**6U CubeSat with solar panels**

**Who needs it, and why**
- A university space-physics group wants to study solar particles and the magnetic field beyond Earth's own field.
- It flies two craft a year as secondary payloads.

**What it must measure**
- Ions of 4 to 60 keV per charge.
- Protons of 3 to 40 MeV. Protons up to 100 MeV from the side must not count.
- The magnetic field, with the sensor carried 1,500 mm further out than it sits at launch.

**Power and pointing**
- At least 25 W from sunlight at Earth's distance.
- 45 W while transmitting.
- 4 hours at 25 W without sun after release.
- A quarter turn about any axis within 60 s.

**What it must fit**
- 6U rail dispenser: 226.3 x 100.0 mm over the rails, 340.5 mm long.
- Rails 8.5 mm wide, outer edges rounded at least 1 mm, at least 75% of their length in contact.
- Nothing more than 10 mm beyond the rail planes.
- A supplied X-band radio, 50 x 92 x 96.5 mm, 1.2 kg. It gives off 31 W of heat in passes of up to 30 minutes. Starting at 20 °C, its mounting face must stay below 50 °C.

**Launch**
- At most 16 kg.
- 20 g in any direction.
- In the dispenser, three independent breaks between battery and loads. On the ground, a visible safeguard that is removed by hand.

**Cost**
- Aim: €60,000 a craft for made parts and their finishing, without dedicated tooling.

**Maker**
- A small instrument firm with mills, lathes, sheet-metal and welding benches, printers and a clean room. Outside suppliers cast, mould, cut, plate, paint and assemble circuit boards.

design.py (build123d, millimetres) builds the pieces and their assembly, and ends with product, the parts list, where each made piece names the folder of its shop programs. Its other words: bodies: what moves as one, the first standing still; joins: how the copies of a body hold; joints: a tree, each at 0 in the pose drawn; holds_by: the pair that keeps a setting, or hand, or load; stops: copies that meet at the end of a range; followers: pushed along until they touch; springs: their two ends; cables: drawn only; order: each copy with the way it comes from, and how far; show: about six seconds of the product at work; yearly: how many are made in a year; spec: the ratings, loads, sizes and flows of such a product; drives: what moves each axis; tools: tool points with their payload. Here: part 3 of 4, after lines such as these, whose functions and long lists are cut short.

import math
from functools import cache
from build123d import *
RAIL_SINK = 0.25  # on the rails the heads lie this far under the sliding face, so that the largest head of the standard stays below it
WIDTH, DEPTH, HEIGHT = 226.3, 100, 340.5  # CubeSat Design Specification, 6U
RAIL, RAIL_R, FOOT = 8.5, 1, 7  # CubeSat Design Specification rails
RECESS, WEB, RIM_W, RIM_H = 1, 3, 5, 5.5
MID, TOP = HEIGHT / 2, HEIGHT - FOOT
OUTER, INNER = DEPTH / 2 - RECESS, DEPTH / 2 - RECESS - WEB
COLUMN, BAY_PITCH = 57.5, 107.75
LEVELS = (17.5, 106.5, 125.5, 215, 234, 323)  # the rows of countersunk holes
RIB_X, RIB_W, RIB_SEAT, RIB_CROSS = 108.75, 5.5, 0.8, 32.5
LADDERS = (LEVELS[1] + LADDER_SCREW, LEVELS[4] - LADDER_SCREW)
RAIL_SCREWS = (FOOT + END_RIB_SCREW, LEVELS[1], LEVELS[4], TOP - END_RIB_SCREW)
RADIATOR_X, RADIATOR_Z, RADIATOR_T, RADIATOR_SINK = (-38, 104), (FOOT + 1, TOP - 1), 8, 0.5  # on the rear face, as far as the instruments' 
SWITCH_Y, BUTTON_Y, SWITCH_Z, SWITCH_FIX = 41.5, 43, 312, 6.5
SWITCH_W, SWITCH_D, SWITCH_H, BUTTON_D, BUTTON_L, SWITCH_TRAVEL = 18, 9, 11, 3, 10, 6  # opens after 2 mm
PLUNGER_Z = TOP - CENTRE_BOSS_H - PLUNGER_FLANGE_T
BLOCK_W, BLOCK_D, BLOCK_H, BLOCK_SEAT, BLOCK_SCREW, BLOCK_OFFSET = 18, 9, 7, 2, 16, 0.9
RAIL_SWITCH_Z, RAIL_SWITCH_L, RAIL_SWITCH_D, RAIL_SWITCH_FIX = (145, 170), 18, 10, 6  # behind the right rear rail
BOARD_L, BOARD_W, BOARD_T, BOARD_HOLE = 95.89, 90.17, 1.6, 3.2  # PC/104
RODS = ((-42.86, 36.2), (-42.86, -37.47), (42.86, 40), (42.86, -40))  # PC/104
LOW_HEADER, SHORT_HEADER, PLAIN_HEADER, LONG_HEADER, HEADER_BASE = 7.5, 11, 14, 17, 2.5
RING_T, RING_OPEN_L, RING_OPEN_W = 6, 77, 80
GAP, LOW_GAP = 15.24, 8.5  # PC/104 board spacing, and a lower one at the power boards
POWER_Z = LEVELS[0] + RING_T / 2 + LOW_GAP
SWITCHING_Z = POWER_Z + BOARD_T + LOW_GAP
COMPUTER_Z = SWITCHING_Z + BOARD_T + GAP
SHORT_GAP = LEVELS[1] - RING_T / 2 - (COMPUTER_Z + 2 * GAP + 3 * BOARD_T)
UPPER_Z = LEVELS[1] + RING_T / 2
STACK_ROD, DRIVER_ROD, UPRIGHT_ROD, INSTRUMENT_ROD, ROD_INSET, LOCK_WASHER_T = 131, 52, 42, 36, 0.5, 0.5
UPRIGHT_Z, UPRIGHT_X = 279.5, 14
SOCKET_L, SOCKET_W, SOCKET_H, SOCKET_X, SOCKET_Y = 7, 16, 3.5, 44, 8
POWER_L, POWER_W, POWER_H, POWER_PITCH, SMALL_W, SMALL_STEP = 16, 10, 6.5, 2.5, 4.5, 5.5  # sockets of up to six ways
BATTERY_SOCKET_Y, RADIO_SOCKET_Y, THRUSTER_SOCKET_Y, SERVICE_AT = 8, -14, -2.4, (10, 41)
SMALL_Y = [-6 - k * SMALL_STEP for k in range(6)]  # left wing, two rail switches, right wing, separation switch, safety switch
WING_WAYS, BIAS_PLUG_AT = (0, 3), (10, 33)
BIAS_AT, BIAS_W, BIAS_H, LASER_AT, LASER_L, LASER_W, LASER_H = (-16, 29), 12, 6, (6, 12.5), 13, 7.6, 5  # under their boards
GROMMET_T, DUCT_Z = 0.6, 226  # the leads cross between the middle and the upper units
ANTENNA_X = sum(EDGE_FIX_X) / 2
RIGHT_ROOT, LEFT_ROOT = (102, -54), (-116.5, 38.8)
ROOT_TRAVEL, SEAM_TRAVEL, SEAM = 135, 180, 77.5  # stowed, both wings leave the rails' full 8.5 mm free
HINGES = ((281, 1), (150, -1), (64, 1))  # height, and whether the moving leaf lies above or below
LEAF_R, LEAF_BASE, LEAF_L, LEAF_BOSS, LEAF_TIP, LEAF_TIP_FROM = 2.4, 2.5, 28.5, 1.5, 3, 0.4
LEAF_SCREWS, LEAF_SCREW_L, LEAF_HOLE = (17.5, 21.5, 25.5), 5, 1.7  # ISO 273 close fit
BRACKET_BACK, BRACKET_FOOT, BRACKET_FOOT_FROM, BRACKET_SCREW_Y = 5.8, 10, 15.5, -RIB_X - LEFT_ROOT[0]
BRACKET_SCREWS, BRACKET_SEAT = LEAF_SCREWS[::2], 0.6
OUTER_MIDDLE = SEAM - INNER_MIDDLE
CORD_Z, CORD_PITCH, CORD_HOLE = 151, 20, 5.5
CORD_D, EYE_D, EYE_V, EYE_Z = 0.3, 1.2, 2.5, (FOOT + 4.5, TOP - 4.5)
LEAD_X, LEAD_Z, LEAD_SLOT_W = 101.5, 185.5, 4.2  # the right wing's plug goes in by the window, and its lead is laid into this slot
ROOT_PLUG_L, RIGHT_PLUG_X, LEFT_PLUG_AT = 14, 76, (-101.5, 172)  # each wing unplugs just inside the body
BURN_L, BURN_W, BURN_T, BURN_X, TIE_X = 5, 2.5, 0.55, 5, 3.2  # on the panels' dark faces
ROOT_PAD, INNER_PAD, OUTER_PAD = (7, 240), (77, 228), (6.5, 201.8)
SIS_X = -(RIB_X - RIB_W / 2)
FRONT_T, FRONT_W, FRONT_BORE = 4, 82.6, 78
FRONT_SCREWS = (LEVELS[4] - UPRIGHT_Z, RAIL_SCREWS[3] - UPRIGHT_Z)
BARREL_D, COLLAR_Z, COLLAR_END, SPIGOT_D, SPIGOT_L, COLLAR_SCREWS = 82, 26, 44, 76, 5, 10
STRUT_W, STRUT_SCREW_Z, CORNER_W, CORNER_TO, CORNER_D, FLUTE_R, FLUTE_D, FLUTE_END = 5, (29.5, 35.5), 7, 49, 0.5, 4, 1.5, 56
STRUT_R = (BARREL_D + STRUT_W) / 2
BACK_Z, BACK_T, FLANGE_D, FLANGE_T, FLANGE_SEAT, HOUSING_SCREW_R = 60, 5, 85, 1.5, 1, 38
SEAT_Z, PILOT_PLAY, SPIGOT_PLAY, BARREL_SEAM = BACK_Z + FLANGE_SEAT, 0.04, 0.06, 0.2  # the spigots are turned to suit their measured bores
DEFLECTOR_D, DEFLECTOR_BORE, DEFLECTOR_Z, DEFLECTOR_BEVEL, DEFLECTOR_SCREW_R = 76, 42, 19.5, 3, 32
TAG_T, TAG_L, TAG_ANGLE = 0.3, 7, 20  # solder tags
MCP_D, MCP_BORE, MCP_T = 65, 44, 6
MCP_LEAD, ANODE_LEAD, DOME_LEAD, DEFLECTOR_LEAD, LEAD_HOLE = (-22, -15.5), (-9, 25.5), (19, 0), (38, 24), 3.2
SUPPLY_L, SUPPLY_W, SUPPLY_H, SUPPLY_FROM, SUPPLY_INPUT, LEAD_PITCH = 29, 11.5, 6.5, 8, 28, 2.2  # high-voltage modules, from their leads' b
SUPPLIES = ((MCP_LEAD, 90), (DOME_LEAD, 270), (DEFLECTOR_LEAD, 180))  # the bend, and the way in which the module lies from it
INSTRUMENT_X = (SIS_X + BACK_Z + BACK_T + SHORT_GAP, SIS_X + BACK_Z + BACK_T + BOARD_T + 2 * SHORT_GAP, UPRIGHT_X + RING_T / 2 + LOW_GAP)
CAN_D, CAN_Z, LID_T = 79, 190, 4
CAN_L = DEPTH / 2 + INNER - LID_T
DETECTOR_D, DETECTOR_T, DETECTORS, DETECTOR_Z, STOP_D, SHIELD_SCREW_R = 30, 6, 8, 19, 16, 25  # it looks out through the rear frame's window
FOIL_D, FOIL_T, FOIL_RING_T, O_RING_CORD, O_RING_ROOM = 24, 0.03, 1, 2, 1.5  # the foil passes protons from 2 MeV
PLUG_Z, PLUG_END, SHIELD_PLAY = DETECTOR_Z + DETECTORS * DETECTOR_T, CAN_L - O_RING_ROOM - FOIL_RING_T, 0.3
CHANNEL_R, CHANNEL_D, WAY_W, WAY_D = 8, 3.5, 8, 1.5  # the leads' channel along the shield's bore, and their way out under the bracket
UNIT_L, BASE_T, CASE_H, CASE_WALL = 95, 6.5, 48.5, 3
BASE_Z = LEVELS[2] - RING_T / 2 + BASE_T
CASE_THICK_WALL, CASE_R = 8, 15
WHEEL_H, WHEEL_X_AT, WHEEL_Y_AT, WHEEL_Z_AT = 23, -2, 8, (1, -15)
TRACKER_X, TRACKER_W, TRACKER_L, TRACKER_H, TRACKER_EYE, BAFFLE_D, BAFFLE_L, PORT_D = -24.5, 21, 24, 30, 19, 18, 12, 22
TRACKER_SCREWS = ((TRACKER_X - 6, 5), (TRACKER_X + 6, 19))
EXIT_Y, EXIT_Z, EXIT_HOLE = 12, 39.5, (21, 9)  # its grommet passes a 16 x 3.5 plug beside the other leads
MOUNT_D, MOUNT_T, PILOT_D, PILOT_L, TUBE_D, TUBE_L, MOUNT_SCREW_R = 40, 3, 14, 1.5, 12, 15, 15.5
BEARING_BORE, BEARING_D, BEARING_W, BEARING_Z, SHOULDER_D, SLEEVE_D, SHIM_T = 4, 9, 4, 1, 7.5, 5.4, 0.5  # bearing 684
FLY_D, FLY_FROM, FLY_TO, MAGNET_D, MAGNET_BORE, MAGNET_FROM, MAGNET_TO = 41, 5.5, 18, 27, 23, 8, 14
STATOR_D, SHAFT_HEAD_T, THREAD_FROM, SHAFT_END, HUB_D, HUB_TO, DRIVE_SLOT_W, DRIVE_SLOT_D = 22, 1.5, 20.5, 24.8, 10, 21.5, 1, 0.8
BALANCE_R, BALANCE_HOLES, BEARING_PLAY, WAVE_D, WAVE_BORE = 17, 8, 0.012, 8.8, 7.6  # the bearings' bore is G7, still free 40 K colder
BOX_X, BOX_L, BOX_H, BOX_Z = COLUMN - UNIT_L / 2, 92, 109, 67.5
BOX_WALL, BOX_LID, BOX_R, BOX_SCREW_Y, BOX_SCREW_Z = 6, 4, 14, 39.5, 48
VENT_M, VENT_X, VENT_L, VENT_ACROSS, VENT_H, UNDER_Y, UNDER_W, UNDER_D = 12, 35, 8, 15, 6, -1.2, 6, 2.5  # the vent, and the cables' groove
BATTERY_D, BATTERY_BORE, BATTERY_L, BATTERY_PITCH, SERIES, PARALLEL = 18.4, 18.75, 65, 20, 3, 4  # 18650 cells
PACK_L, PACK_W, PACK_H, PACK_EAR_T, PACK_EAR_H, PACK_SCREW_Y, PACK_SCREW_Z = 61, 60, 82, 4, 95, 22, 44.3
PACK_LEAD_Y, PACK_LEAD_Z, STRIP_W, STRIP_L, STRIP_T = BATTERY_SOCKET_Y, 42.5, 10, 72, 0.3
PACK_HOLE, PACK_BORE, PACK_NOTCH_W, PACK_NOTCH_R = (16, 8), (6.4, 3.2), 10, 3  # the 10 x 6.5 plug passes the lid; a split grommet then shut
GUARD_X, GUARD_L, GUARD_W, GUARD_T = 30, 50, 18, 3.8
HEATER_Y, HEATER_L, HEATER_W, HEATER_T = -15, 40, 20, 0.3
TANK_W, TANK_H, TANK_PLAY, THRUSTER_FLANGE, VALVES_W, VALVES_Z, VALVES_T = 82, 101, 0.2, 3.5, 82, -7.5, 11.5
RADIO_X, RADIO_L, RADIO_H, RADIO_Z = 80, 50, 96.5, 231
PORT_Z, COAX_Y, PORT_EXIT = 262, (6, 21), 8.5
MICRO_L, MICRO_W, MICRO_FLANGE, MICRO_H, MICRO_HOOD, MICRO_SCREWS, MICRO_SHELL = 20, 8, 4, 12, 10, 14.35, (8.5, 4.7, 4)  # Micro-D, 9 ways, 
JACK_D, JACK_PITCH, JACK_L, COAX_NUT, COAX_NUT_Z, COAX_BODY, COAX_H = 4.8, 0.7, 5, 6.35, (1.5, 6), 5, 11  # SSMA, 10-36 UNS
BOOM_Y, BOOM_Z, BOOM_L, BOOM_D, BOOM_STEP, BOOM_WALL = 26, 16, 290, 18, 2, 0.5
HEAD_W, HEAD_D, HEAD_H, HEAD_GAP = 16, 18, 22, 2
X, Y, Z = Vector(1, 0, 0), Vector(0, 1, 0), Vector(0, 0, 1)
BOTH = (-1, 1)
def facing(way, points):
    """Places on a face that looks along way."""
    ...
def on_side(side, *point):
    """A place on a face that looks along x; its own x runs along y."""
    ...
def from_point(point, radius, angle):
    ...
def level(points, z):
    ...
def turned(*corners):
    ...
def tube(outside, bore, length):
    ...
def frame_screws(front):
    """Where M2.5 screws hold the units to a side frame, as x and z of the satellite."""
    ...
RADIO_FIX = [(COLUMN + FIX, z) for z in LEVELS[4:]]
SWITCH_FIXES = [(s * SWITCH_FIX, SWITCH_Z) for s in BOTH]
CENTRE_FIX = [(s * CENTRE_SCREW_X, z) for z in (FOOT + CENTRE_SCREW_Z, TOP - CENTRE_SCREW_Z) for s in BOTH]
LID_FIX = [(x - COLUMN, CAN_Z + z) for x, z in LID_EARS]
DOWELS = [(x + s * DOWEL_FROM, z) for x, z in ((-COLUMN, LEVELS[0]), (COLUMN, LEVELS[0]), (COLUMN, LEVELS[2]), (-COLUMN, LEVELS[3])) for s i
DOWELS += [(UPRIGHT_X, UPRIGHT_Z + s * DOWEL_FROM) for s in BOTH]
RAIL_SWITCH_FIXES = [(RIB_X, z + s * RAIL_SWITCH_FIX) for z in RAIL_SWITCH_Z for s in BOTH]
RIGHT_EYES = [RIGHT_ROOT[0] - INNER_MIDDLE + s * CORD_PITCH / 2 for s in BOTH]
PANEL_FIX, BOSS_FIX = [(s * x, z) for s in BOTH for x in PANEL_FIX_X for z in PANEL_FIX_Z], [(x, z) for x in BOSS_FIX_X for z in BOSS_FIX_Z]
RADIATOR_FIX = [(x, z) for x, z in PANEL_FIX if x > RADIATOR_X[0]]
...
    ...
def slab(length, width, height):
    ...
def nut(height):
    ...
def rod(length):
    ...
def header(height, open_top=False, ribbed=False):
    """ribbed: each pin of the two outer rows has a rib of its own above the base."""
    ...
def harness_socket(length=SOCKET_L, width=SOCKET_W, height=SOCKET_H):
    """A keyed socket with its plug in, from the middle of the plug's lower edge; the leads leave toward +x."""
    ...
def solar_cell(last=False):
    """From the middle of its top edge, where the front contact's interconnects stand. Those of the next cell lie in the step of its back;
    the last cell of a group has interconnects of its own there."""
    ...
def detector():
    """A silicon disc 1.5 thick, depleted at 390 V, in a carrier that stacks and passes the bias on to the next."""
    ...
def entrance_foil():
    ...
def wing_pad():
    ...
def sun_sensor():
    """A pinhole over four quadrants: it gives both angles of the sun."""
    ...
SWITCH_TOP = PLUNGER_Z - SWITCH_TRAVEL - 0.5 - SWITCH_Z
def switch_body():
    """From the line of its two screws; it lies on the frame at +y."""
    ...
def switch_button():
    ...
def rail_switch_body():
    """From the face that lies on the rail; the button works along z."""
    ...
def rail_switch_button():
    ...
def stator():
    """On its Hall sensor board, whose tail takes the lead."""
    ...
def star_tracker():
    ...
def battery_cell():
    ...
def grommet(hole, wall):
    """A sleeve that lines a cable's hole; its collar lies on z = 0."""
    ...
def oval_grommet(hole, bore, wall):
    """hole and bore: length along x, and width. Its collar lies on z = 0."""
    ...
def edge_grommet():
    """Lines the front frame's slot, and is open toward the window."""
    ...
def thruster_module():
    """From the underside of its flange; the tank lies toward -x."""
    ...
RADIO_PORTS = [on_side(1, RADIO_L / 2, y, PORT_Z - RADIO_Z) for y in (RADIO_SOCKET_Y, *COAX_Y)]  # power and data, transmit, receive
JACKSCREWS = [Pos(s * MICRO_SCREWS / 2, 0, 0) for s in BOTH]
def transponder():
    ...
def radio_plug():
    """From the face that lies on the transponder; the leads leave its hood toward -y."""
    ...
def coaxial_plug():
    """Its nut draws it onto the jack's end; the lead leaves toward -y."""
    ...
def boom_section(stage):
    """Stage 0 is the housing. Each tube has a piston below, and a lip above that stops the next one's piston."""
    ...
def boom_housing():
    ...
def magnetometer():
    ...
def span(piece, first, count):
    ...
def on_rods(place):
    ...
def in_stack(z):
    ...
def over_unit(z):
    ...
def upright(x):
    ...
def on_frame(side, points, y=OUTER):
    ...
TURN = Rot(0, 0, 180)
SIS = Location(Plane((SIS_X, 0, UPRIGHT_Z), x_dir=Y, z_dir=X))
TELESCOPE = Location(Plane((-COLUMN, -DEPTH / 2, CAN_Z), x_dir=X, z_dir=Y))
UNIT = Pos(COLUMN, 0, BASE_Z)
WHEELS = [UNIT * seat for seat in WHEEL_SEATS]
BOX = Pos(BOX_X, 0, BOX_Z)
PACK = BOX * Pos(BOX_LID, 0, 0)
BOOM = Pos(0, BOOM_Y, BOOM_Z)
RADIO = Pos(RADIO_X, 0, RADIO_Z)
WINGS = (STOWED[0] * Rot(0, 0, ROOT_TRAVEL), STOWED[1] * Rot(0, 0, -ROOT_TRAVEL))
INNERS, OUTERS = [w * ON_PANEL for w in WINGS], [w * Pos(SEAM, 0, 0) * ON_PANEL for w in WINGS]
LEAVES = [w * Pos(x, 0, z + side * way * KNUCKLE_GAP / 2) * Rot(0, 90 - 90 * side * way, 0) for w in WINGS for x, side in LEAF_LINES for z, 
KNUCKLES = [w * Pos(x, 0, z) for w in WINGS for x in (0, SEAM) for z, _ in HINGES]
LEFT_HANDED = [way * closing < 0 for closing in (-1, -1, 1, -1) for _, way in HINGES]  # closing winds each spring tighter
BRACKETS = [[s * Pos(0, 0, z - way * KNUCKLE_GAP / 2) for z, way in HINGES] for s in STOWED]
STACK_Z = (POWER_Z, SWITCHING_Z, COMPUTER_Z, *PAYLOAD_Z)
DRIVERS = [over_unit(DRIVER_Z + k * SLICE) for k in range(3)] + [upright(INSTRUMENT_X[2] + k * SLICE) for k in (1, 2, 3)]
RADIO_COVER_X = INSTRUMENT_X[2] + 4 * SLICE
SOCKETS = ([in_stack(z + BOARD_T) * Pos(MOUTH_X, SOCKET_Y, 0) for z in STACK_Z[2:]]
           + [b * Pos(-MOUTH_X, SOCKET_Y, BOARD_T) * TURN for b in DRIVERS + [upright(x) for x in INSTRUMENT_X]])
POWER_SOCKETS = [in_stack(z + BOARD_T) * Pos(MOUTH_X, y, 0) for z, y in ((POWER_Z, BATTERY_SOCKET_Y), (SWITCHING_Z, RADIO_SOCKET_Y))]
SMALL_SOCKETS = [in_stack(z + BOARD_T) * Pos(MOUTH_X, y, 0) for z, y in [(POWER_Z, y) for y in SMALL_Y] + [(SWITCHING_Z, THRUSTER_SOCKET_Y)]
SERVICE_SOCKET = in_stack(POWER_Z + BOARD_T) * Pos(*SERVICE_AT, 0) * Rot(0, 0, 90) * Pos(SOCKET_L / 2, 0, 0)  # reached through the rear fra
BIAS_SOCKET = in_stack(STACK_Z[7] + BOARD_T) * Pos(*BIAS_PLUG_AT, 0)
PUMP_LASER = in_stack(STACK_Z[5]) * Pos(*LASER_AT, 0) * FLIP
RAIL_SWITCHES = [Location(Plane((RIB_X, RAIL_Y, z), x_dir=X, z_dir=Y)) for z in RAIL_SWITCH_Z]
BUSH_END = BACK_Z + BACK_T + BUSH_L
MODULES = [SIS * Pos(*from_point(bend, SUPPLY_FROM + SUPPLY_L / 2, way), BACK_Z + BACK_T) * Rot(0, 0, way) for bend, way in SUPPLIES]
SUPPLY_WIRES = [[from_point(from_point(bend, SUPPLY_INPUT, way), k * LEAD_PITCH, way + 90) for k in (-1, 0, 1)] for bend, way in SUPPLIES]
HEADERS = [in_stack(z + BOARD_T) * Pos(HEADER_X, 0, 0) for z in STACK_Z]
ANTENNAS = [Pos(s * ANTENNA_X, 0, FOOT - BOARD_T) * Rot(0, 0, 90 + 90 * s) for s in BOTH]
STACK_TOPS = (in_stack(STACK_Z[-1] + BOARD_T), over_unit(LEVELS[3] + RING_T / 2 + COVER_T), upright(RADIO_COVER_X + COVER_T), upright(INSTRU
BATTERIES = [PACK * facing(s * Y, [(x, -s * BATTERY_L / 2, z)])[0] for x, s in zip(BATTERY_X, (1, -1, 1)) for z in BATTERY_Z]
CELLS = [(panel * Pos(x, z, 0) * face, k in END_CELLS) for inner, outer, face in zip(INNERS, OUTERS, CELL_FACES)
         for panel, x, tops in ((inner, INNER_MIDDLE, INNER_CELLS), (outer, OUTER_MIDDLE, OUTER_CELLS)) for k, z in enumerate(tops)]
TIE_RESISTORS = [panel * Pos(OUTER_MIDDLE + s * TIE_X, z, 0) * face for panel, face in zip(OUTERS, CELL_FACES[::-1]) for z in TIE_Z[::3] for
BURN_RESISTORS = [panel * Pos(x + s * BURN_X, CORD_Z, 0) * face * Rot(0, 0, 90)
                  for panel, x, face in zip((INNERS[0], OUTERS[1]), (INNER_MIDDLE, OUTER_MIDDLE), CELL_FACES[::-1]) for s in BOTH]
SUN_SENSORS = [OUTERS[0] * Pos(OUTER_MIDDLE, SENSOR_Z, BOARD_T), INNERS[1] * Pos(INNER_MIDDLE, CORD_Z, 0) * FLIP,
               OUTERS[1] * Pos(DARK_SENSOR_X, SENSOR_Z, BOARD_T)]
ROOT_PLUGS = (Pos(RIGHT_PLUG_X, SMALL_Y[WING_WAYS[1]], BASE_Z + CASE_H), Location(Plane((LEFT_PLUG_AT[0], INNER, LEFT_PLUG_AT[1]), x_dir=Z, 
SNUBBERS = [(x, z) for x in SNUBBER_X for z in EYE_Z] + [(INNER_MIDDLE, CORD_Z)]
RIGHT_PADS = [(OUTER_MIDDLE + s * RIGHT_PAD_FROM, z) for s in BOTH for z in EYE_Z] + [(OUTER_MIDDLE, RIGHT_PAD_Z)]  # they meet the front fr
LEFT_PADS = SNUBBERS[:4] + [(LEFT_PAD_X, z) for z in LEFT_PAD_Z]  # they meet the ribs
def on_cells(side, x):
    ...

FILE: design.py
if __name__ == "__main__":
    end_rib, ladder_rib, centre_rib, stack_foot, plain_frame = make_end_rib(), make_ladder_rib(), make_centre_rib(), make_stack_foot(), make_stack_frame()
    payload_board, instrument_board, driver_board, spreader, cover = make_payload_board(), make_instrument_board(), make_driver_board(), make_heat_spreader(), make_stack_cover()
    spacer, low_spacer, short_spacer, long_spacer = make_spacer(), make_low_spacer(), make_short_spacer(), make_long_spacer()
    inner_panel, outer_panel, leaf, pin, cell, end_cell = make_inner_panel(), make_outer_panel(), make_hinge_leaf(), make_hinge_pin(), solar_cell(), solar_cell(True)
    left_spring, right_spring, right_root, left_root = make_left_hand_spring(), make_right_hand_spring(), make_right_bracket(), make_left_bracket()
    mount, flywheel, shaft, sleeve, winding = make_wheel_mount(), make_flywheel(), make_wheel_shaft(), make_bearing_sleeve(), stator()
    inner_ring, outer_ring, shim = tube(5.6, BEARING_BORE, BEARING_W), tube(BEARING_D, 6, BEARING_W), tube(SLEEVE_D, SLEEVE_BORE, SHIM_T)
    magnets, silicon, strut, post = tube(MAGNET_D - 0.04, MAGNET_BORE, MAGNET_TO - MAGNET_FROM), detector(), make_strut(), make_deflector_washer()
    supply, battery, end_strip, link_strip, socket = slab(SUPPLY_L, SUPPLY_W, SUPPLY_H), battery_cell(), make_end_strip(), make_link_strip(), harness_socket()
    plain_header, rod_nut, lock_washer = header(PLAIN_HEADER), nut(2.4), tube(7, 3.2, LOCK_WASHER_T)
    stack_rod, driver_rod, upright_rod, instrument_rod = map(rod, (STACK_ROD, DRIVER_ROD, UPRIGHT_ROD, INSTRUMENT_ROD))
    switch, button, sensor, burn_resistor, feed_through = switch_body(), switch_button(), sun_sensor(), slab(BURN_L, BURN_W, BURN_T), grommet(LEAD_HOLE, BACK_T - FLANGE_SEAT)
    rail_switch, rail_button, dowel_pin, snubber, pad = rail_switch_body(), rail_switch_button(), dowel(), make_snubber(), wing_pad()
    power_socket, small_socket, root_plug = harness_socket(POWER_L, POWER_W, POWER_H), harness_socket(width=SMALL_W), harness_socket(ROOT_PLUG_L, SMALL_W)
    wave_spring, antenna_plug = tube(WAVE_D, WAVE_BORE, SLEEVE_L), coaxial_plug()
    bearings = [w * Pos(0, 0, z) for w in WHEELS for z in (BEARING_Z, TUBE_L - BEARING_W)]
    assembly = Compound(children=[
        Pos(0, DEPTH / 2, 0) * TURN * make_rear_frame(),  # Rear frame-1
        Pos(0, -DEPTH / 2, 0) * make_front_frame(),  # Front frame-1
        *[Rot(0, 0, a) * Pos(-RIB_X, 0, z) * Rot(f, 0, 0) * end_rib for z, f in ((TOP, 0), (FOOT, 180)) for a in (0, 180)],  # End rib
        *[Rot(0, 0, a) * Pos(-RIB_X, 0, z) * Rot(f, 0, 0) * ladder_rib for a, z, f in ((0, LADDERS[1], 0), (180, LADDERS[1], 0), (180, LADDERS[0], 180))],  # Ladder rib
        Pos(-RIB_X, 0, LADDERS[0]) * make_hold_down_rib(),  # Hold-down rib-1
        *[place * centre_rib for place in (Pos(0, 0, TOP), Pos(0, 0, FOOT) * FLIP)],  # Centre rib
        *[p * sunk_screw(2.5, 12) for side in (1, -1) for p in on_frame(side, [(s * RIB_X, z) for z in RAIL_SCREWS for s in BOTH], DEPTH / 2 - RAIL_SINK)],  # Rail screw
        *[p * sunk_screw(2, 8) for side in (1, -1) for p in on_frame(side, CENTRE_FIX)],  # Centre rib screw
        *[p * sunk_screw(2.5, 8) for side in (1, -1) for p in on_frame(side, frame_screws(side < 0))],  # Frame screw
        *[p * sunk_screw(2.5, 8) for side in (1, -1) for p in on_frame(side, RADIO_FIX)],  # Transponder screw
        *[p * sunk_screw(2.5, 8) for side in (1, -1) for p in on_frame(side, SWITCH_FIXES)],  # Switch screw
        *[p * sunk_screw(2.5, 6) for p in on_frame(1, LID_FIX)],  # Instrument screw
        *[p * dowel_pin for p in facing(-Y, [(x, OUTER, z) for x, z in DOWELS])],  # Dowel
        Pos(0, OUTER, 0) * make_radiator(),  # Radiator-1
        *[p * sunk_screw(3, 10) for p in on_frame(1, RADIATOR_FIX, OUTER + RADIATOR_T - RADIATOR_SINK)],  # Radiator screw
        *[p * sunk_screw(3, 16) for p in on_frame(1, BOSS_FIX, OUTER + RADIATOR_T - RADIATOR_SINK)],  # Boss screw
        *[place * rail_switch for place in RAIL_SWITCHES],  # Rail switch body
        *[place * rail_button for place in RAIL_SWITCHES],  # Rail switch button
        *[p * sunk_screw(2, 12) for p in on_frame(1, RAIL_SWITCH_FIXES, DEPTH / 2 - RAIL_SINK)],  # Rail switch screw
        *[Rot(0, 0, a) * Pos(0, SWITCH_Y, SWITCH_Z) * switch for a in (0, 180)],  # Switch body
        *[Pos(0, y, z) * button for y, z in ((BUTTON_Y, PLUNGER_Z), (-BUTTON_Y, TOP + BLOCK_SEAT - BLOCK_SCREW))],  # Switch button
        Pos(0, SWITCH_Y, PLUNGER_Z) * make_plunger(),  # Plunger-1
        Pos(0, -BUTTON_Y, TOP) * make_safety_block(),  # Safety block-1
        Pos(0, -BUTTON_Y, TOP + BLOCK_SEAT) * cap_screw(2.5, BLOCK_SCREW),  # Safety screw-1
        ANTENNAS[0] * make_transmit_antenna(),  # Transmit antenna-1
        ANTENNAS[1] * make_receive_antenna(),  # Receive antenna-1
        *[a * Pos(x, y, 0) * FLIP * pan_screw(2, 4, 4, 1.6) for a in ANTENNAS for x, y in ANTENNA_HOLES],  # Antenna screw
        *[place * stack_foot for place in (in_stack(LEVELS[0]), upright(UPRIGHT_X))],  # Stack foot
        *[place * plain_frame for place in (in_stack(LEVELS[1]), over_unit(LEVELS[3]))],  # Stack frame
        *[p * stack_rod for p in on_rods(in_stack(LEVELS[0] - RING_T / 2 + ROD_INSET + STACK_ROD))],  # Stack rod
        *[p * driver_rod for p in on_rods(over_unit(BASE_Z + CASE_H - 6 + DRIVER_ROD))],  # Driver rod
        *[p * upright_rod for p in on_rods(upright(UPRIGHT_X - RING_T / 2 + ROD_INSET + UPRIGHT_ROD))],  # Upright rod
        *[p * instrument_rod for p in on_rods(upright(SIS_X + BACK_Z + ROD_INSET + INSTRUMENT_ROD))],  # Instrument rod
        *[p * lock_washer for p in [p for place in STACK_TOPS for p in on_rods(place)] + [SIS * Pos(0, 0, BUSH_END + TAG_T)]],  # Lock washer
        *[p * rod_nut for place in STACK_TOPS for p in on_rods(place * Pos(0, 0, LOCK_WASHER_T))],  # Rod nut
        in_stack(POWER_Z) * make_power_board(),  # Power board-1
        in_stack(SWITCHING_Z) * make_switching_board(),  # Switching board-1
        in_stack(COMPUTER_Z) * make_computer_board(),  # Computer board-1

        *[in_stack(STACK_Z[k]) * payload_board for k in (3, 4, 6)],  # Payload board
        in_stack(STACK_Z[5]) * make_magnetometer_board(),  # Magnetometer board-1
        PUMP_LASER * slab(LASER_L, LASER_W, LASER_H),  # Pump laser-1
        in_stack(STACK_Z[7]) * make_telescope_board(),  # Telescope board-1
        in_stack(STACK_Z[7]) * Pos(*BIAS_AT, 0) * FLIP * slab(BIAS_W, BIAS_W, BIAS_H),  # Bias module-1
        *[upright(x) * instrument_board for x in INSTRUMENT_X],  # Instrument board
        *[place * driver_board for place in DRIVERS],  # Driver board
        *[place * Pos(0, 0, BOARD_T) * spreader for place in DRIVERS[:3] + [upright(INSTRUMENT_X[2])] + DRIVERS[3:]],  # Heat spreader
        *[place * cover for place in (over_unit(LEVELS[3] + RING_T / 2), upright(RADIO_COVER_X))],  # Stack cover
        *[p * low_spacer for place in (in_stack(POWER_Z), in_stack(SWITCHING_Z), upright(INSTRUMENT_X[2])) for p in on_rods(place * Pos(0, 0, -LOW_GAP))],  # Low spacer
        *[p * spacer for k in (2, 3, 4, 7) for p in on_rods(in_stack(STACK_Z[k] - GAP))],  # Spacer
        *[p * short_spacer for place in (in_stack(UPPER_Z - RING_T), in_stack(STACK_Z[6]), *map(upright, INSTRUMENT_X[:2])) for p in on_rods(place * Pos(0, 0, -SHORT_GAP))],  # Short spacer
        *[p * long_spacer for p in on_rods(over_unit(BASE_Z + CASE_H))],  # Long spacer
        HEADERS[0] * header(LOW_HEADER),  # Power header-1
        HEADERS[1] * header(PLAIN_HEADER),  # Computer header-1
        HEADERS[2] * header(PLAIN_HEADER, ribbed=True),  # Ribbed header-1
        *[HEADERS[k] * plain_header for k in (3, 6)],  # Stack header
        HEADERS[4] * header(LONG_HEADER),  # Long header-1
        HEADERS[5] * header(SHORT_HEADER),  # Short header-1
        HEADERS[7] * header(SHORT_HEADER, open_top=True),  # Top header-1
        *[place * socket for place in SOCKETS],  # Socket
        *[place * power_socket for place in POWER_SOCKETS],  # Power socket
        *[place * small_socket for k, place in enumerate(SMALL_SOCKETS) if k not in WING_WAYS],  # Small socket
        *[SMALL_SOCKETS[k] * small_socket for k in WING_WAYS],  # Wing socket
        *[place * root_plug for place in ROOT_PLUGS],  # Root connector
        BIAS_SOCKET * small_socket,  # Bias socket-1
        SERVICE_SOCKET * socket,  # Service socket-1
        RADIO * transponder(),  # Transponder-1
        RADIO * RADIO_PORTS[0] * radio_plug(),  # Radio plug-1
        *[RADIO * RADIO_PORTS[0] * Pos(0, 0, MICRO_FLANGE) * screw * cap_screw(2, 8) for screw in JACKSCREWS],  # Plug screw
        *[RADIO * port * antenna_plug for port in RADIO_PORTS[1:]],  # Coaxial plug
        SIS * make_front_plate(),  # Front plate-1
        SIS * make_flare(),  # Flare-1
        *[SIS * Rot(0, 0, angle) * Pos(STRUT_R, 0, FRONT_T) * strut for angle in STRUT_ANGLES],  # Strut
        *[SIS * p * sunk_screw(2, 10) for p in along_struts(STRUT_R + STRUT_W / 2)],  # Strut screw
        SIS * make_deflector(),  # Deflector-1
        *[SIS * Pos(x, y, DEFLECTOR_END) * post for x, y in DEFLECTOR_SCREWS],  # Deflector washer
        SIS * DEFLECTOR_TERMINAL * solder_tag(2),  # Deflector tag-1
        SIS * DEFLECTOR_TERMINAL * Pos(0, 0, TAG_T) * pan_screw(2, 4, 4, 1.6),  # Tag screw-1
        SIS * make_collar(),  # Collar-1
        SIS * make_analyser_housing(),  # Analyser housing-1
        SIS * make_dome(),  # Dome-1
        SIS * make_dome_insulator(),  # Dome insulator-1
        SIS * Pos(0, 0, BACK_Z + BACK_T) * make_dome_bush(),  # Dome bush-1
        SIS * Pos(0, 0, BUSH_END) * solder_tag(3),  # Dome tag-1
        SIS * Pos(0, 0, BUSH_END + TAG_T + LOCK_WASHER_T) * cap_screw(3, 30),  # Dome screw-1
        SIS * Pos(0, 0, SEAT_Z - MCP_T) * tube(MCP_D, MCP_BORE, MCP_T),  # Channel plate-1
        SIS * Pos(0, 0, BACK_Z) * make_back_plate(),  # Back plate-1
        *[place * supply for place in MODULES[:2]],  # High-voltage module
        MODULES[2] * supply,  # Deflector supply-1
        *[SIS * p * sunk_screw(2.5, 10) for p in facing(Z, level(HOUSING_SCREWS, BACK_Z + BACK_T)) + facing(-Z, level(STRUTS, CORNER_D) + [(s * RIB_CROSS, y, -RIB_W) for y in FRONT_SCREWS for s in BOTH])],  # Spectrograph screw
        *[SIS * p * sunk_screw(2.5, 15) for p in facing(-Z, level(DEFLECTOR_SCREWS, DEFLECTOR_Z))],  # Insulating screw
        *[SIS * p * pan_screw(2, 6, 4, 1.6) for p in round_collar(BARREL_D)],  # Collar screw
        TELESCOPE * make_telescope_can(),  # Telescope can-1
        TELESCOPE * make_shield(),  # Shield-1
        *[TELESCOPE * Pos(0, 0, DETECTOR_Z + k * DETECTOR_T) * silicon for k in range(DETECTORS)],  # Detector
        TELESCOPE * make_shield_plug(),  # Shield plug-1
        TELESCOPE * Pos(0, 0, PLUG_END) * entrance_foil(),  # Entrance foil-1
        TELESCOPE * Pos(0, 0, CAN_L - O_RING_ROOM / 2) * o_ring(),  # O-ring-1
        TELESCOPE * Pos(0, 0, CAN_L) * make_telescope_bracket(),  # Telescope bracket-1
        *[TELESCOPE * Pos(x, y, CAN_L + LID_T) * sunk_screw(3, 10) for x, y in SHIELD_SCREWS],  # Telescope screw
        *[TELESCOPE * Pos(x, y, CAN_L + LID_T) * sunk_screw(2, 8) for x, y in CAN_SCREWS],  # Can screw
        UNIT * make_attitude_base(),  # Attitude base-1
        UNIT * make_attitude_case(),  # Attitude case-1
        *[UNIT * p * sunk_screw(3, 12) for p in facing(-Z, level(RODS, -BASE_T))],  # Case screw
        UNIT * Pos(TRACKER_X, 0, 0) * star_tracker(),  # Star tracker-1
        *[UNIT * p * sunk_screw(2.5, 10) for p in behind_seat(WHEEL_SEATS[2], BASE_T, MOUNT_SCREWS) + facing(-Z, level(TRACKER_SCREWS, -BASE_T))],  # Base screw
        *[UNIT * p * sunk_screw(2.5, 6) for seat in WHEEL_SEATS[:2] for p in behind_seat(seat, CASE_WALL, MOUNT_SCREWS)],  # Wheel screw
        *[w * mount for w in WHEELS],  # Wheel mount
        *[w * winding for w in WHEELS],  # Stator
        *[place * outer_ring for place in bearings],  # Bearing outer ring
        *[place * inner_ring for place in bearings],  # Bearing inner ring
        *[w * shaft for w in WHEELS],  # Wheel shaft
        *[w * Pos(0, 0, BEARING_Z + BEARING_W) * sleeve for w in WHEELS],  # Bearing sleeve
        *[w * Pos(0, 0, BEARING_Z + BEARING_W) * wave_spring for w in WHEELS],  # Wave spring
        *[w * Pos(0, 0, TUBE_L) * shim for w in WHEELS],  # Shim
        *[w * flywheel for w in WHEELS],  # Flywheel
        *[w * Pos(0, 0, MAGNET_FROM) * magnets for w in WHEELS],  # Rotor
        *[w * Pos(0, 0, HUB_TO) * rod_nut for w in WHEELS],  # Wheel nut
        BOX * make_battery_case(),  # Battery case-1
        BOX * make_battery_lid(),  # Battery lid-1
        *[BOX * p * sunk_screw(3, 10) for p in facing(-X, [(0, y, z) for y, z in BOX_SCREWS])],  # Lid screw
        BOX * facing(Y, [(VENT_X, INNER, 0)])[0] * battery_vent(),  # Battery vent-1
        PACK * make_cell_block(),  # Cell block-1
        *[place * battery for place in BATTERIES],  # Battery cell
        *[on_cells(side, BATTERY_X[1 + side]) * end_strip for side in BOTH],  # End strip
        *[on_cells(side, BATTERY_X[1] - side * BATTERY_PITCH / 2) * link_strip for side in BOTH],  # Link strip
        PACK * Pos(GUARD_X + PACK_EAR_T, PACK_LEAD_Y, PACK_H / 2) * slab(GUARD_L, GUARD_W, GUARD_T),  # Battery protection-1
        PACK * Pos(GUARD_X + PACK_EAR_T, HEATER_Y, PACK_H / 2) * slab(HEATER_L, HEATER_W, HEATER_T),  # Battery heater-1
        *[PACK * p * cap_screw(3, 8) for p in facing(X, [(PACK_EAR_T, y, z) for y, z in PACK_SCREWS])],  # Pack screw
        BOX * Pos(BOX_L, 0, 0) * thruster_module(),  # Thruster module-1
        *[BOX * p * sunk_screw(3, 10) for p in facing(X, [(BOX_L + THRUSTER_FLANGE, y, z) for y, z in BOX_SCREWS])],  # Thruster screw
        BOX * on_side(-1, 0, PACK_LEAD_Y, PACK_LEAD_Z) * oval_grommet(PACK_HOLE, PACK_BORE, BOX_LID),  # Battery grommet-1
        UNIT * on_side(-1, -UNIT_L / 2, EXIT_Y, EXIT_Z) * oval_grommet(EXIT_HOLE, [size - 2 * GROMMET_T for size in EXIT_HOLE], CASE_THICK_WALL),  # Attitude grommet-1
        *[SIS * Pos(x, y, BACK_Z + BACK_T) * feed_through for x, y in LEAD_HOLES[:2]],  # Feed-through grommet
        SIS * Pos(*DEFLECTOR_LEAD, BACK_Z + BACK_T) * grommet(LEAD_HOLE, BACK_T),  # Deflector grommet-1
        Pos(LEAD_X, -INNER, LEAD_Z) * edge_grommet(),  # Wing grommet-1
        BOOM * boom_housing(),  # Boom housing-1
        BOOM * turned(*boom_section(1)),  # Boom tube A-1
        BOOM * turned(*boom_section(2)),  # Boom tube B-1
        BOOM * turned(*boom_section(3)),  # Boom tube C-1
        BOOM * turned(*boom_section(4)),  # Boom tube D-1
        BOOM * turned(*boom_section(5)),  # Boom tube E-1
        BOOM * turned(*boom_section(6)),  # Boom tube F-1
        BOOM * Pos(0, 0, BOOM_L + HEAD_GAP) * magnetometer(),  # Magnetometer-1
        *[place * inner_panel for place in INNERS],  # Inner panel
        *[place * outer_panel for place in OUTERS],  # Outer panel
        *[place * cell for place, last in CELLS if not last],  # Solar cell
        *[place * end_cell for place, last in CELLS if last],  # End cell
        *[panel * Pos(x, z, BOARD_T) * snubber for panel in INNERS for x, z in SNUBBERS],  # Snubber
        OUTERS[0] * Pos(OUTER_MIDDLE, CORD_Z, 0) * FLIP * make_case_snubber(),  # Case snubber-1
        *[panel * Pos(x, z, 0) * pad for panel, pads in ((OUTERS[0], RIGHT_PADS), (INNERS[1], LEFT_PADS)) for x, z in pads],  # Wing pad
        *[place * burn_resistor for place in TIE_RESISTORS],  # Tie resistor
        *[place * burn_resistor for place in BURN_RESISTORS],  # Burn resistor
        *[place * sensor for place in SUN_SENSORS],  # Sun sensor
        *[place * leaf for place in LEAVES],  # Hinge leaf
        *[place * p * pan_screw(1.6, LEAF_SCREW_L, 2.4, 0.5) for place in LEAVES for p in facing(Y, [(0, LEAF_BASE + BOARD_T, z) for z in LEAF_SCREWS])],  # Leaf screw
        *[place * pin for place in KNUCKLES],  # Hinge pin
        *[place * left_spring for place, left in zip(KNUCKLES, LEFT_HANDED) if left],  # Left hand spring
        *[place * right_spring for place, left in zip(KNUCKLES, LEFT_HANDED) if not left],  # Right hand spring
        *[place * right_root for place in BRACKETS[0][::2]],  # Right bracket
        BRACKETS[0][1] * make_right_middle_bracket(),  # Right middle bracket-1
        *[place * left_root for place in BRACKETS[1][::2]],  # Left bracket
        BRACKETS[1][1] * make_left_middle_bracket(),  # Left middle bracket-1
        *[p * cap_screw(1.6, 8) for p in on_frame(-1, [(RIGHT_ROOT[0], z) for z in BRACKET_Z], BRACKET_SEAT - RIGHT_ROOT[1])],  # Right wing screw
        *[p * sunk_screw(2, 12) for p in on_frame(1, [(LEFT_ROOT[0] + BRACKET_SCREW_Y, z) for z in BRACKET_Z], DEPTH / 2 - RAIL_SINK)],  # Left wing screw
    ])

# ================================================================ harness
def spot(place, x=0, y=0, z=0):
    return (place * Pos(x, y, z)).position


def lead(d, *points, finish="#484848 plastic", radius=None):
    """A cable in the body, along straight runs with round corners."""
    points = [Vector(p) for p in points]
    ways = [(b - a).normalized() for a, b in zip(points, points[1:])]
    through = [(points[0], ways[0])]
    for corner, before, after in zip(points[1:], ways, ways[1:]):
        back = (radius or 3.3 * d) * math.tan(math.radians(before.get_angle(after)) / 2)
        through += [(corner - before * back, before), (corner + after * back, after)]
    through.append((points[-1], ways[-1]))
    return {"d": d, "finish": finish, "through": [["body", list(p), list(way)] for p, way in through]}


def mouth(socket, y=None, height=SOCKET_H):
    at = spot(socket, z=height / 2)
    return Vector(at.X, at.Y if y is None else y, at.Z)


def into(end, lane, z):
    """From height z in the gap between the columns, along the lane at that x, into a plug."""
    return [(lane, end.Y, z), (lane, end.Y, end.Z), end]


def from_upright(socket, y, duct, end, lane):
    start = mouth(socket, y)
    return lead(1.5, start, (start.X, y, duct), *into(end, lane, duct))


def from_radio(port, aside, z):
    """From its plug down past the ladder rib, to the rib's opening."""
    start = spot(RADIO * RADIO_PORTS[port], aside, -(COAX_BODY if port else MICRO_W) / 2, PORT_EXIT)
    return [start, (start.X, start.Y, z)]


def from_stator(wheel, radius, *turns):
    """Along the tail of its Hall board, round the flywheel, through the case's grommet, and up to the wheel's driver."""
    y, dz, lane = WHEEL_WAYS[wheel]
    tail = [spot(WHEELS[wheel], r, 0, MOUNT_T + 1.1) for r in (MOUNT_D / 2, radius)]
    return lead(2, *tail, *[(COLUMN + u, v or y, UNIT_EXIT + dz) for u, v in turns], *into(mouth(DRIVER_SOCKETS[wheel], y), lane, UNIT_EXIT + dz))


def to_antenna(port, duct, lane, low, x):
    """In the battery case's groove, or under the level stack, to the middle of its array."""
    return lead(1.2, *from_radio(port, 0, duct), (RADIO_X + RADIO_L / 2, COAX_Y[port - 1], duct), (COLUMN, 0, duct), (lane, 0, duct), (lane, 0, low), (x, 0, low), (x, 0, FOOT), finish="brown plastic")


def from_strip(side, x, d):
    y, z = side * (BATTERY_L / 2 + d / 2), PACK_H / 2 + 2.8
    return lead(d, spot(PACK, x, y, STRIP_L / 2), spot(PACK, x, y, z), spot(PACK, x, PACK_LEAD_Y + side * GUARD_W / 2, z), finish="red plastic")


def from_carrier(carrier, row):
    """Up the shield's channel, and out under the bracket."""
    across, z, rim = (row - (DETECTORS - 1) / 2) * 0.7, DETECTOR_Z + (carrier + 0.5) * DETECTOR_T, DETECTOR_D / 2 - 0.1
    inside = [(math.sqrt(rim**2 - across**2), z), (rim + 2.1, z), (rim + 2.1, CAN_L + WAY_D / 2), (CAN_D / 2 + 6, CAN_L + WAY_D / 2)]
    return [spot(TELESCOPE, x, across, along) for x, along in inside]


def to_telescope_board(d, points, end, **more):
    return lead(d, *points, (points[-1].X, end.Y, points[-1].Z), *into(end, -8, points[-1].Z), **more)


def from_detector(k):
    """A miniature coaxial lead for its pulses, near ground."""
    return to_telescope_board(0.5, from_carrier(k, k), mouth(SOCKETS[5], SOCKET_Y + 1.25 * (k - (DETECTORS - 1) / 2)))


def from_rail_switch(k):
    start, end, over = spot(RAIL_SWITCHES[k], z=-RAIL_SWITCH_D), mouth(SMALL_SOCKETS[2 - k]), UNIT_EXIT + 16
    return lead(1.2, start, (RIB_X, end.Y, start.Z), (RIB_X, end.Y, over), *into(end, SMALL_LANE, over))


def over_seam(k, side):
    """It twists along the seam's axis, in the room between the folded panels."""
    inner, outer = INNERS[k], OUTERS[k]
    return {"d": 1.6, "finish": "white plastic",
            "through": [[f"{side} inner", list(spot(inner, *INNER_PAD, BOARD_T)), list(spot(inner, 0, -1, 1) - spot(inner))],
                        [f"{side} inner", list(spot(inner, SEAM, INNER_PAD[1] - 10, BOARD_T + LEAF_BASE)), [0, 0, -1]],
                        [f"{side} outer", list(spot(outer, *OUTER_PAD, BOARD_T)), list(spot(outer, 1, -1, -1) - spot(outer))]]}


def over_root(k, side, *points):
    """It twists along the root's axis, enters the body past the edges of the stowed panels, and ends in its plug."""
    inner = INNERS[k]
    cable = lead(2, (*points[0][:2], ROOT_PAD[1] - 16), *points, mouth(ROOT_PLUGS[k]), finish="white plastic")
    cable["through"].insert(0, [f"{side} inner", list(spot(inner, *ROOT_PAD, BOARD_T)), list(spot(inner, -1, -0.5, 1) - spot(inner))])
    return cable


def from_root(k, way, lane, *points):
    """The body's part of a wing's lead, from the root connector to the power board."""
    points = [spot(ROOT_PLUGS[k], -ROOT_PLUG_L, 0, SOCKET_H / 2), *map(Vector, points)]
    return lead(2, *points, *into(mouth(SMALL_SOCKETS[way]), lane, points[-1].Z), finish="white plastic")


def high_voltage(supply, *points):
    """From an electrode's terminal to its module, and the module's supply, ground and control wires to the first instrument board."""
    (bend, way), z = SUPPLIES[supply], BUSH_END + TAG_T + 0.5
    return [lead(1, *[spot(SIS, *p) for p in (*points, (*bend, z), (*from_point(bend, SUPPLY_FROM, way), z))], finish="red plastic"),
            *[lead(0.7, *[spot(SIS, *at, BACK_Z + BACK_T + h) for h in (SUPPLY_H, SHORT_GAP)]) for at in SUPPLY_WIRES[supply]]]


def cord(*points):
    """What stays of a hold-down cord in its eyes once it is burnt."""
    return lead(CORD_D, *points, finish="white twine")


PACK_EXIT, UNIT_EXIT, UNDER_CAN, UNDER_BOX, SMALL_LANE = BOX_Z + PACK_LEAD_Z, BASE_Z + EXIT_Z, CAN_Z - CAN_D / 2 - 2, BOX_Z - BOX_H / 2 + UNDER_D / 2, 6.5
DRIVER_SOCKETS, INSTRUMENT_SOCKETS = SOCKETS[6:12], SOCKETS[12:]
LEFT_LEAD_Y, LEFT_LEAD_Z = 40, 192  # staked to the rear rail, 1.2 mm from the stowed panel's edge
WHEEL_WAYS = ((11, 1.1, 2.6), (13.2, 1.1, 2.6), (13.2, -1.1, 0.4))  # y, height in the grommet, lane
DEFLECTOR_TAG_END = tuple(spot(DEFLECTOR_TERMINAL, TAG_L - 1, 0, TAG_T + 0.5))
# Rails. Array: four strings of seven cells, 16.5 V and 0.44 A each, through blocking diodes and the wing leads to the power board.
# Wing leads: array, return and burn lines A and B, 26 AWG at the roots and 28 AWG at the seams (1 A); the sun sensors' 3.3 V and serial line, 32 AWG.
# Battery: 3 x 4 cells, 9 to 12.6 V, 8.4 A at most, through its self-resetting protection module and two 20 AWG wires a pole to the power board.
# The 20 A fuse there only backs the module up. Every load has an electronic breaker, which tries again half a second after it has tripped.
# Each board's logic has its own (0.2 or 0.35 A), which clears a latch-up. If the computer falls silent for 60 s, as it does when any board stops
# answering, the power board's watchdog cycles the logic of the whole level stack. Radio and feeds are on unless a controller turns them off.
# Three independent inhibits cut wheels, thrusters, radio and burn wires in the dispenser: the separation switch and one rail switch each hold
# open a transistor in the battery's plus, the other rail switch one in its return. The separation switch also parts array and charger, and
# the safety switch overrides all three. Every lead has a plug of its own; the service socket takes charge, test and CAN lines from outside.
# 5 V at 2 A and 3.3 V at 0.8 A come from the power board, and run with the battery rail and the CAN bus up the stack header.
# The RS-485 lines to transponder, thruster module, star tracker and payloads each have a TVS array beside their socket.
# Ground is joined to the frames, the heat spreaders and the spectrograph by the boards' plated holes, the spacers and the rods.
# Switching board: transponder (3.9 A on a 6 A limit, two 22 AWG wires a pole) and thruster module (1.2 A on 2.2 A). Computer board: star tracker (0.2 A on 0.4 A).
# Payload boards 1 to 3: upright boards, wheel driver boards, spectrograph; each board that they supply has a 2.2 A feed of its own.
# A diode across each feed's breaker returns the wheels' braking current to the battery.
# Magnetometer board: pump laser and its fibre; RF (0.9 W into 50 ohm), and the boom's release, by the boom lead.
# Telescope board: 450 V bias by a lead and plug of its own, and a charge amplifier, shaper and discriminator for each of the eight detectors, each by its own lead.
# Driver boards 1 to 3: three phases (0.6 A peak, 26 AWG) and the Hall sensors (32 AWG) of wheels x, y and z, each by its motor lead.
# Driver boards 4 and 5: burn circuits A and B, one wing at a time (1 A peak); board 6: boom release and battery heater; all by way of the stack header.
# Instrument board 1: the high-voltage modules of channel plate (-2.2 kV), dome (-0.2 to -4.9 kV) and deflector (to +5 kV), and the anode's pulses.
# The leads are laced every 50 mm to the boom housing and the spacers, and staked with epoxy at pads and grommets; lacing left out
CABLES = [
    *[lead(3, spot(PACK, PACK_EAR_T + GUARD_X - GUARD_L / 2, y, PACK_LEAD_Z), *into(mouth(POWER_SOCKETS[0], y, POWER_H), 0.2, PACK_EXIT)) for y in (PACK_LEAD_Y + 1.6 * s for s in BOTH)],
    *[lead(2.4, *from_radio(0, 1.3 * s, DUCT_Z - 2.8), *into(mouth(POWER_SOCKETS[1], RADIO_SOCKET_Y + 1.3 * s, POWER_H), 0, DUCT_Z - 2.8)) for s in BOTH],
    lead(1.5, (BOX_X + BOX_L, THRUSTER_SOCKET_Y, UNDER_BOX), *into(mouth(SMALL_SOCKETS[6]), 3, UNDER_BOX)),
    to_antenna(1, DUCT_Z - 2.5, -4, FOOT + 6.5, -ANTENNA_X), to_antenna(2, DUCT_Z - 4, 3, UNDER_BOX, ANTENNA_X),
    *[lead(0.8, *[spot(PACK, BATTERY_X[2] + s, y, PACK_H / 2 + z) for y, z in ((HEATER_Y, HEATER_T), (HEATER_Y, 3), (PACK_LEAD_Y - GUARD_W / 2, 3))]) for s in BOTH],
    from_strip(-1, BATTERY_X[0] + 1, 1.6), from_strip(1, BATTERY_X[2], 1.6), from_strip(1, BATTERY_X[0] + 9, 0.8), from_strip(-1, BATTERY_X[1] + 9, 0.8),
    over_seam(0, "right"), over_seam(1, "left"),
    over_root(0, "right", (LEAD_X + 1.3, RIGHT_ROOT[1] - 0.5, LEAD_Z), (LEAD_X - 2.5, 1 - INNER, LEAD_Z), mouth(ROOT_PLUGS[0]) + 4 * X),

    over_root(1, "left", (LEFT_ROOT[0], LEFT_LEAD_Y, LEFT_LEAD_Z), (LEFT_PLUG_AT[0], LEFT_LEAD_Y, LEFT_LEAD_Z), mouth(ROOT_PLUGS[1]) + 3 * Z),
    from_root(0, WING_WAYS[1], SMALL_LANE),
    from_root(1, WING_WAYS[0], 2, *[(x, y, UNDER_CAN) for x, y in ((LEFT_PLUG_AT[0], INNER - SOCKET_H / 2), (-12.5, INNER - SOCKET_H / 2), (-12.5, SMALL_Y[0]))]),
    from_rail_switch(0), from_rail_switch(1),
    lead(1.2, (7, 39, SWITCH_Z + SWITCH_TOP - SWITCH_H), (7, 39, 300), (13, 28, 300), (SMALL_LANE, 5, 300), *into(mouth(SMALL_SOCKETS[4]), SMALL_LANE, 300)),
    lead(1.2, (SMALL_LANE, -39, SWITCH_Z + SWITCH_TOP - SWITCH_H), (SMALL_LANE, -39, 300), *into(mouth(SMALL_SOCKETS[5]), SMALL_LANE, 285)),
    *[lead(1.5, mouth(s, y), *into(mouth(SOCKETS[2], y), -4, mouth(s).Z)) for s, y in zip(DRIVER_SOCKETS, (5.6, 7.4, 9.2))],
    *[from_upright(s, y, DUCT_Z + row, mouth(SOCKETS[1], column) + Z * row, 1 - row) for s, y, column, row in
      zip(INSTRUMENT_SOCKETS[2:] + DRIVER_SOCKETS[3:], (-12, -4, -10, -2), (1.8, 3.6) * 2, (0.9, 0.9, -0.9, -0.9))],
    *[from_upright(s, y, DUCT_Z, mouth(SOCKETS[4], column), -5) for s, y, column in zip(INSTRUMENT_SOCKETS, (-2, -12), (3.6, 1.8))],
    from_stator(0, 28, (22, 17), (10, None)), from_stator(1, 27, (-22, None)), from_stator(2, WHEEL_WAYS[2][0] - WHEEL_Z_AT[1], (WHEEL_Z_AT[0], None)),
    lead(1.5, (COLUMN + TRACKER_X, 11, BASE_Z + TRACKER_H), (COLUMN + TRACKER_X, 11, UNIT_EXIT - 1.1), *into(mouth(SOCKETS[0], 11), -2.3, UNIT_EXIT - 1.1)),
    *map(from_detector, range(DETECTORS)), to_telescope_board(0.6, from_carrier(DETECTORS - 1, DETECTORS), mouth(BIAS_SOCKET), finish="red plastic"),
    lead(2, spot(BOOM, *from_point((0, 0), BOOM_D / 2, -70), 3), *into(mouth(SOCKETS[3], 14.3), 3, BOOM_Z + 6.5)),
    lead(0.9, spot(BOOM, *from_point((0, 0), BOOM_D / 2, -52), 3), *[(x, LASER_AT[1], z) for x, z in ((5.5, BOOM_Z + 16), (5.5, UPPER_Z - 9), (-22, UPPER_Z - 9), (-38, UPPER_Z - LASER_H / 2))],
         spot(PUMP_LASER, LASER_L / 2, 0, LASER_H / 2), radius=10),
    lead(1, spot(SIS, *ANODE_LEAD, SEAT_Z), spot(SIS, *ANODE_LEAD, INSTRUMENT_X[0] - SIS_X)),
    *high_voltage(0, (*MCP_LEAD, SEAT_Z)), *high_voltage(1, (TAG_L - 1, 0, BUSH_END + TAG_T + 0.5)), *high_voltage(2, DEFLECTOR_TAG_END, (*DEFLECTOR_LEAD, DEFLECTOR_TAG_END[2])),
    *[cord(*[(x, s * CORD_PITCH / 2, z) for x, s in ((-RIB_X - 9, -1), (SIS_X + 1, -1), (SIS_X + 1, 1), (-RIB_X - 9, 1))]) for z in (*EYE_Z, CORD_Z)],
    *[cord(*[(RIGHT_EYES[k], y, z) for k, y in ((0, -OUTER - 5), (0, RIM_W + 1 - OUTER), (1, RIM_W + 1 - OUTER), (1, -OUTER - 5))]) for z in EYE_Z],
    *[cord(*[(x + dx, dy - INNER, CORD_Z) for dx, dy in ((0, -12), (-EYE_V - 1, -1), (0, EYE_V), (EYE_V + 1, -1), (-1.5, -5))]) for x in RIGHT_EYES],
]


# ================================================================ order of assembly
def put(copies, way, travel):
    return {"put": [copies] if isinstance(copies, str) else copies, "from": list(way), "travel": travel}


def first(copy):
    return {"put": [copy]}


def group(name, *steps):
    return {"group": name, "steps": list(steps)}


def axis_of(place, way=Z):
    return spot(place, *way) - spot(place)


LEVEL_BOARDS = ["Power board-1", "Switching board-1", "Computer board-1", "Payload board-1", "Payload board-2", "Magnetometer board-1", "Payload board-3", "Telescope board-1"]
STACK_HEADERS = ["Power header-1", "Computer header-1", "Ribbed header-1", "Stack header-1", "Long header-1", "Short header-1", "Stack header-2", "Top header-1"]
SOLDERED = [*zip(span("Socket", 1, len(SOCKETS)), LEVEL_BOARDS[2:] + span("Driver board", 1, 6) + span("Instrument board", 1, 3)), *zip(STACK_HEADERS, LEVEL_BOARDS),
            *zip(span("Power socket", 1, 2), LEVEL_BOARDS), *zip(span("Wing socket", 1, 2) + span("Small socket", 1, 5), LEVEL_BOARDS[:1] * 6 + LEVEL_BOARDS[1:]),
            ("Service socket-1", "Power board-1"), ("Bias socket-1", "Telescope board-1")]
UNDERNEATH = [("Pump laser-1", "Magnetometer board-1"), ("Bias module-1", "Telescope board-1")]
CELL_NAMES = [f"{'End' if last else 'Solar'} cell-{[end for _, end in CELLS[:k + 1]].count(last)}" for k, (_, last) in enumerate(CELLS)]
PANELS = [f"{which} panel-{n}" for n in (1, 2) for which in ("Inner", "Outer")]
PANEL_CELLS = [CELL_NAMES[7 * k:7 * k + 7] for k in range(len(PANELS))]
PANEL_SEATS = [span("Snubber", 1, 5), ["Case snubber-1"] + span("Wing pad", 1, len(RIGHT_PADS)), span("Snubber", 6, 5) + span("Wing pad", len(RIGHT_PADS) + 1, len(LEFT_PADS)), []]
PANEL_BACKS = [span("Burn resistor", 1, 2), span("Tie resistor", 1, 4), ["Sun sensor-2"], []]  # what is soldered to each panel, by face
PANEL_FRONTS = [[], ["Sun sensor-1"], [], ["Sun sensor-3"] + span("Burn resistor", 3, 2) + span("Tie resistor", 5, 4)]
PANEL_CHIPS = [back + front for back, front in zip(PANEL_BACKS, PANEL_FRONTS)]
SPRINGS = [f"{'Left' if left else 'Right'} hand spring-{LEFT_HANDED[:k + 1].count(left)}" for k, left in enumerate(LEFT_HANDED)]
ROOT_BRACKETS = [[f"{side} bracket-1", f"{side} middle bracket-1", f"{side} bracket-2"] for side in ("Right", "Left")]
BOOM_TUBES = [f"Boom tube {letter}-1" for letter in "ABCDEF"]
SIDES = ("right", "left")
SUPPLY_NAMES = span("High-voltage module", 1, 2) + ["Deflector supply-1"]
FEED_THROUGHS = span("Feed-through grommet", 1, 2) + ["Deflector grommet-1"]


def fitted(board, way):
    """A board with its sockets and header soldered on, put on its rods."""
    above, below = ([part for part, on in parts if on == board] for parts in (SOLDERED, UNDERNEATH))
    return [group(board.lower(), first(board), put(above, way, 10), *[put(part, -way, 10) for part in below]), put("@" + board.lower(), way, 140)]


def nuts(stack, way):
    return [put(span(piece, 4 * stack + 1, 4), way, 10) for piece in ("Lock washer", "Rod nut")]


def wheel_steps(k):
    n, up, rings = k + 1, axis_of(WHEELS[k]), lambda j: [f"Bearing inner ring-{2 * k + j}", f"Bearing outer ring-{2 * k + j}"]
    return group(f"wheel {n}", first(f"Wheel mount-{n}"), put(rings(1), up, 20), put([f"Bearing sleeve-{n}", f"Wave spring-{n}"], up, 15), put(rings(2), up, 10),
                 put(f"Wheel shaft-{n}", -up, 30), put(f"Stator-{n}", up, 25), put(f"Shim-{n}", up, 15),
                 group(f"rotor {n}", first(f"Flywheel-{n}"), put(f"Rotor-{n}", -up, 15)), put(f"@rotor {n}", up, 25), put(f"Wheel nut-{n}", up, 10))


def wing_steps(k):
    n, back = k + 1, axis_of(WINGS[k], Y)
    sun = back if k else -back
    leaves, screws = lambda line: span("Hinge leaf", 9 * k + 3 * line + 1, 3), lambda line: span("Leaf screw", 27 * k + 9 * line + 1, 9)
    cells = lambda panel: [put(cell, sun, 10) for cell in reversed(PANEL_CELLS[panel])]
    steps = [first(f"Inner panel-{n}"), *cells(2 * k), put(PANEL_BACKS[2 * k] + PANEL_SEATS[2 * k][5:], back, 10), put(PANEL_SEATS[2 * k][:5], -back, 10)]
    for j, (_, way) in enumerate(HINGES):
        for line, last, end in ((0, ROOT_BRACKETS[k][j], -way * Z), (1, leaves(2)[j], way * Z)):
            at = 6 * k + 3 * line + j
            steps += [group(f"hinge {at + 1}", first(leaves(line)[j]), put(f"Hinge pin-{at + 1}", end, 8), put(SPRINGS[at], end, 16), put(last, end, 13)),
                      put(f"@hinge {at + 1}", -back, 15)]
    steps += [put(screws(0) + screws(1), back, 10),
              group(f"outer panel {n}", first(f"Outer panel-{n}"), *cells(2 * k + 1),
                    *[put(parts, way, 10) for parts, way in ((PANEL_FRONTS[2 * k + 1], -back), (PANEL_BACKS[2 * k + 1] + PANEL_SEATS[2 * k + 1], back)) if parts]),
              put(f"@outer panel {n}", back, 15), put(screws(2), back, 10)]
    return group(f"{SIDES[k]} wing", *steps)


LEVEL_STACK = group(
    "level stack", first("Stack foot-1"), put(span("Stack rod", 1, 4), Z, 10),
    *[step for board, below in zip(LEVEL_BOARDS, (span("Low spacer", 1, 4), span("Low spacer", 5, 4), span("Spacer", 1, 4), span("Spacer", 5, 4), span("Spacer", 9, 4)))
      for step in (put(below, Z, 140), *fitted(board, Z))],
    put(span("Short spacer", 1, 4), Z, 60), put("Stack frame-1", Z, 60), *fitted("Magnetometer board-1", Z), put(span("Short spacer", 5, 4), Z, 40), *fitted("Payload board-3", Z),
    put(span("Spacer", 13, 4), Z, 30), *fitted("Telescope board-1", Z), *nuts(0, Z))
UPRIGHT_STACK = group(
    "upright stack", first("Stack foot-2"), put(span("Upright rod", 1, 4), X, 10), put(span("Low spacer", 9, 4), X, 45), *fitted("Instrument board-3", X), put("Heat spreader-4", X, 35),
    *[step for n in (4, 5, 6) for step in (*fitted(f"Driver board-{n}", X), put(f"Heat spreader-{n + 1}", X, 35))],
    put("Stack cover-2", X, 10), *nuts(2, X))
ATTITUDE_UNIT = group(
    "attitude unit", first("Attitude case-1"), put("Attitude grommet-1", -X, 12), *map(wheel_steps, range(3)),
    {"put": ["@wheel 1"], "path": [[-2, 0, 0], [0, 0, -60]]}, put(span("Wheel screw", 1, 3), X, 10),
    {"put": ["@wheel 2"], "path": [[0, -2, 0], [0, 0, -60]]}, put(span("Wheel screw", 4, 3), Y, 10),
    group("attitude base", first("Attitude base-1"), put("@wheel 3", Z, 10), put("Star tracker-1", Z, 10), put(span("Base screw", 1, 5), -Z, 15)),
    put("@attitude base", -Z, 40), put(span("Case screw", 1, 4), -Z, 15), put(span("Driver rod", 1, 4) + ["Root connector-1"], Z, 10), put(span("Long spacer", 1, 4), Z, 50),
    *[step for n in (1, 2, 3) for step in (*fitted(f"Driver board-{n}", Z), put(f"Heat spreader-{n}", Z, 35))],
    put("Stack frame-2", Z, 20), put("Stack cover-1", Z, 10), *nuts(1, Z))
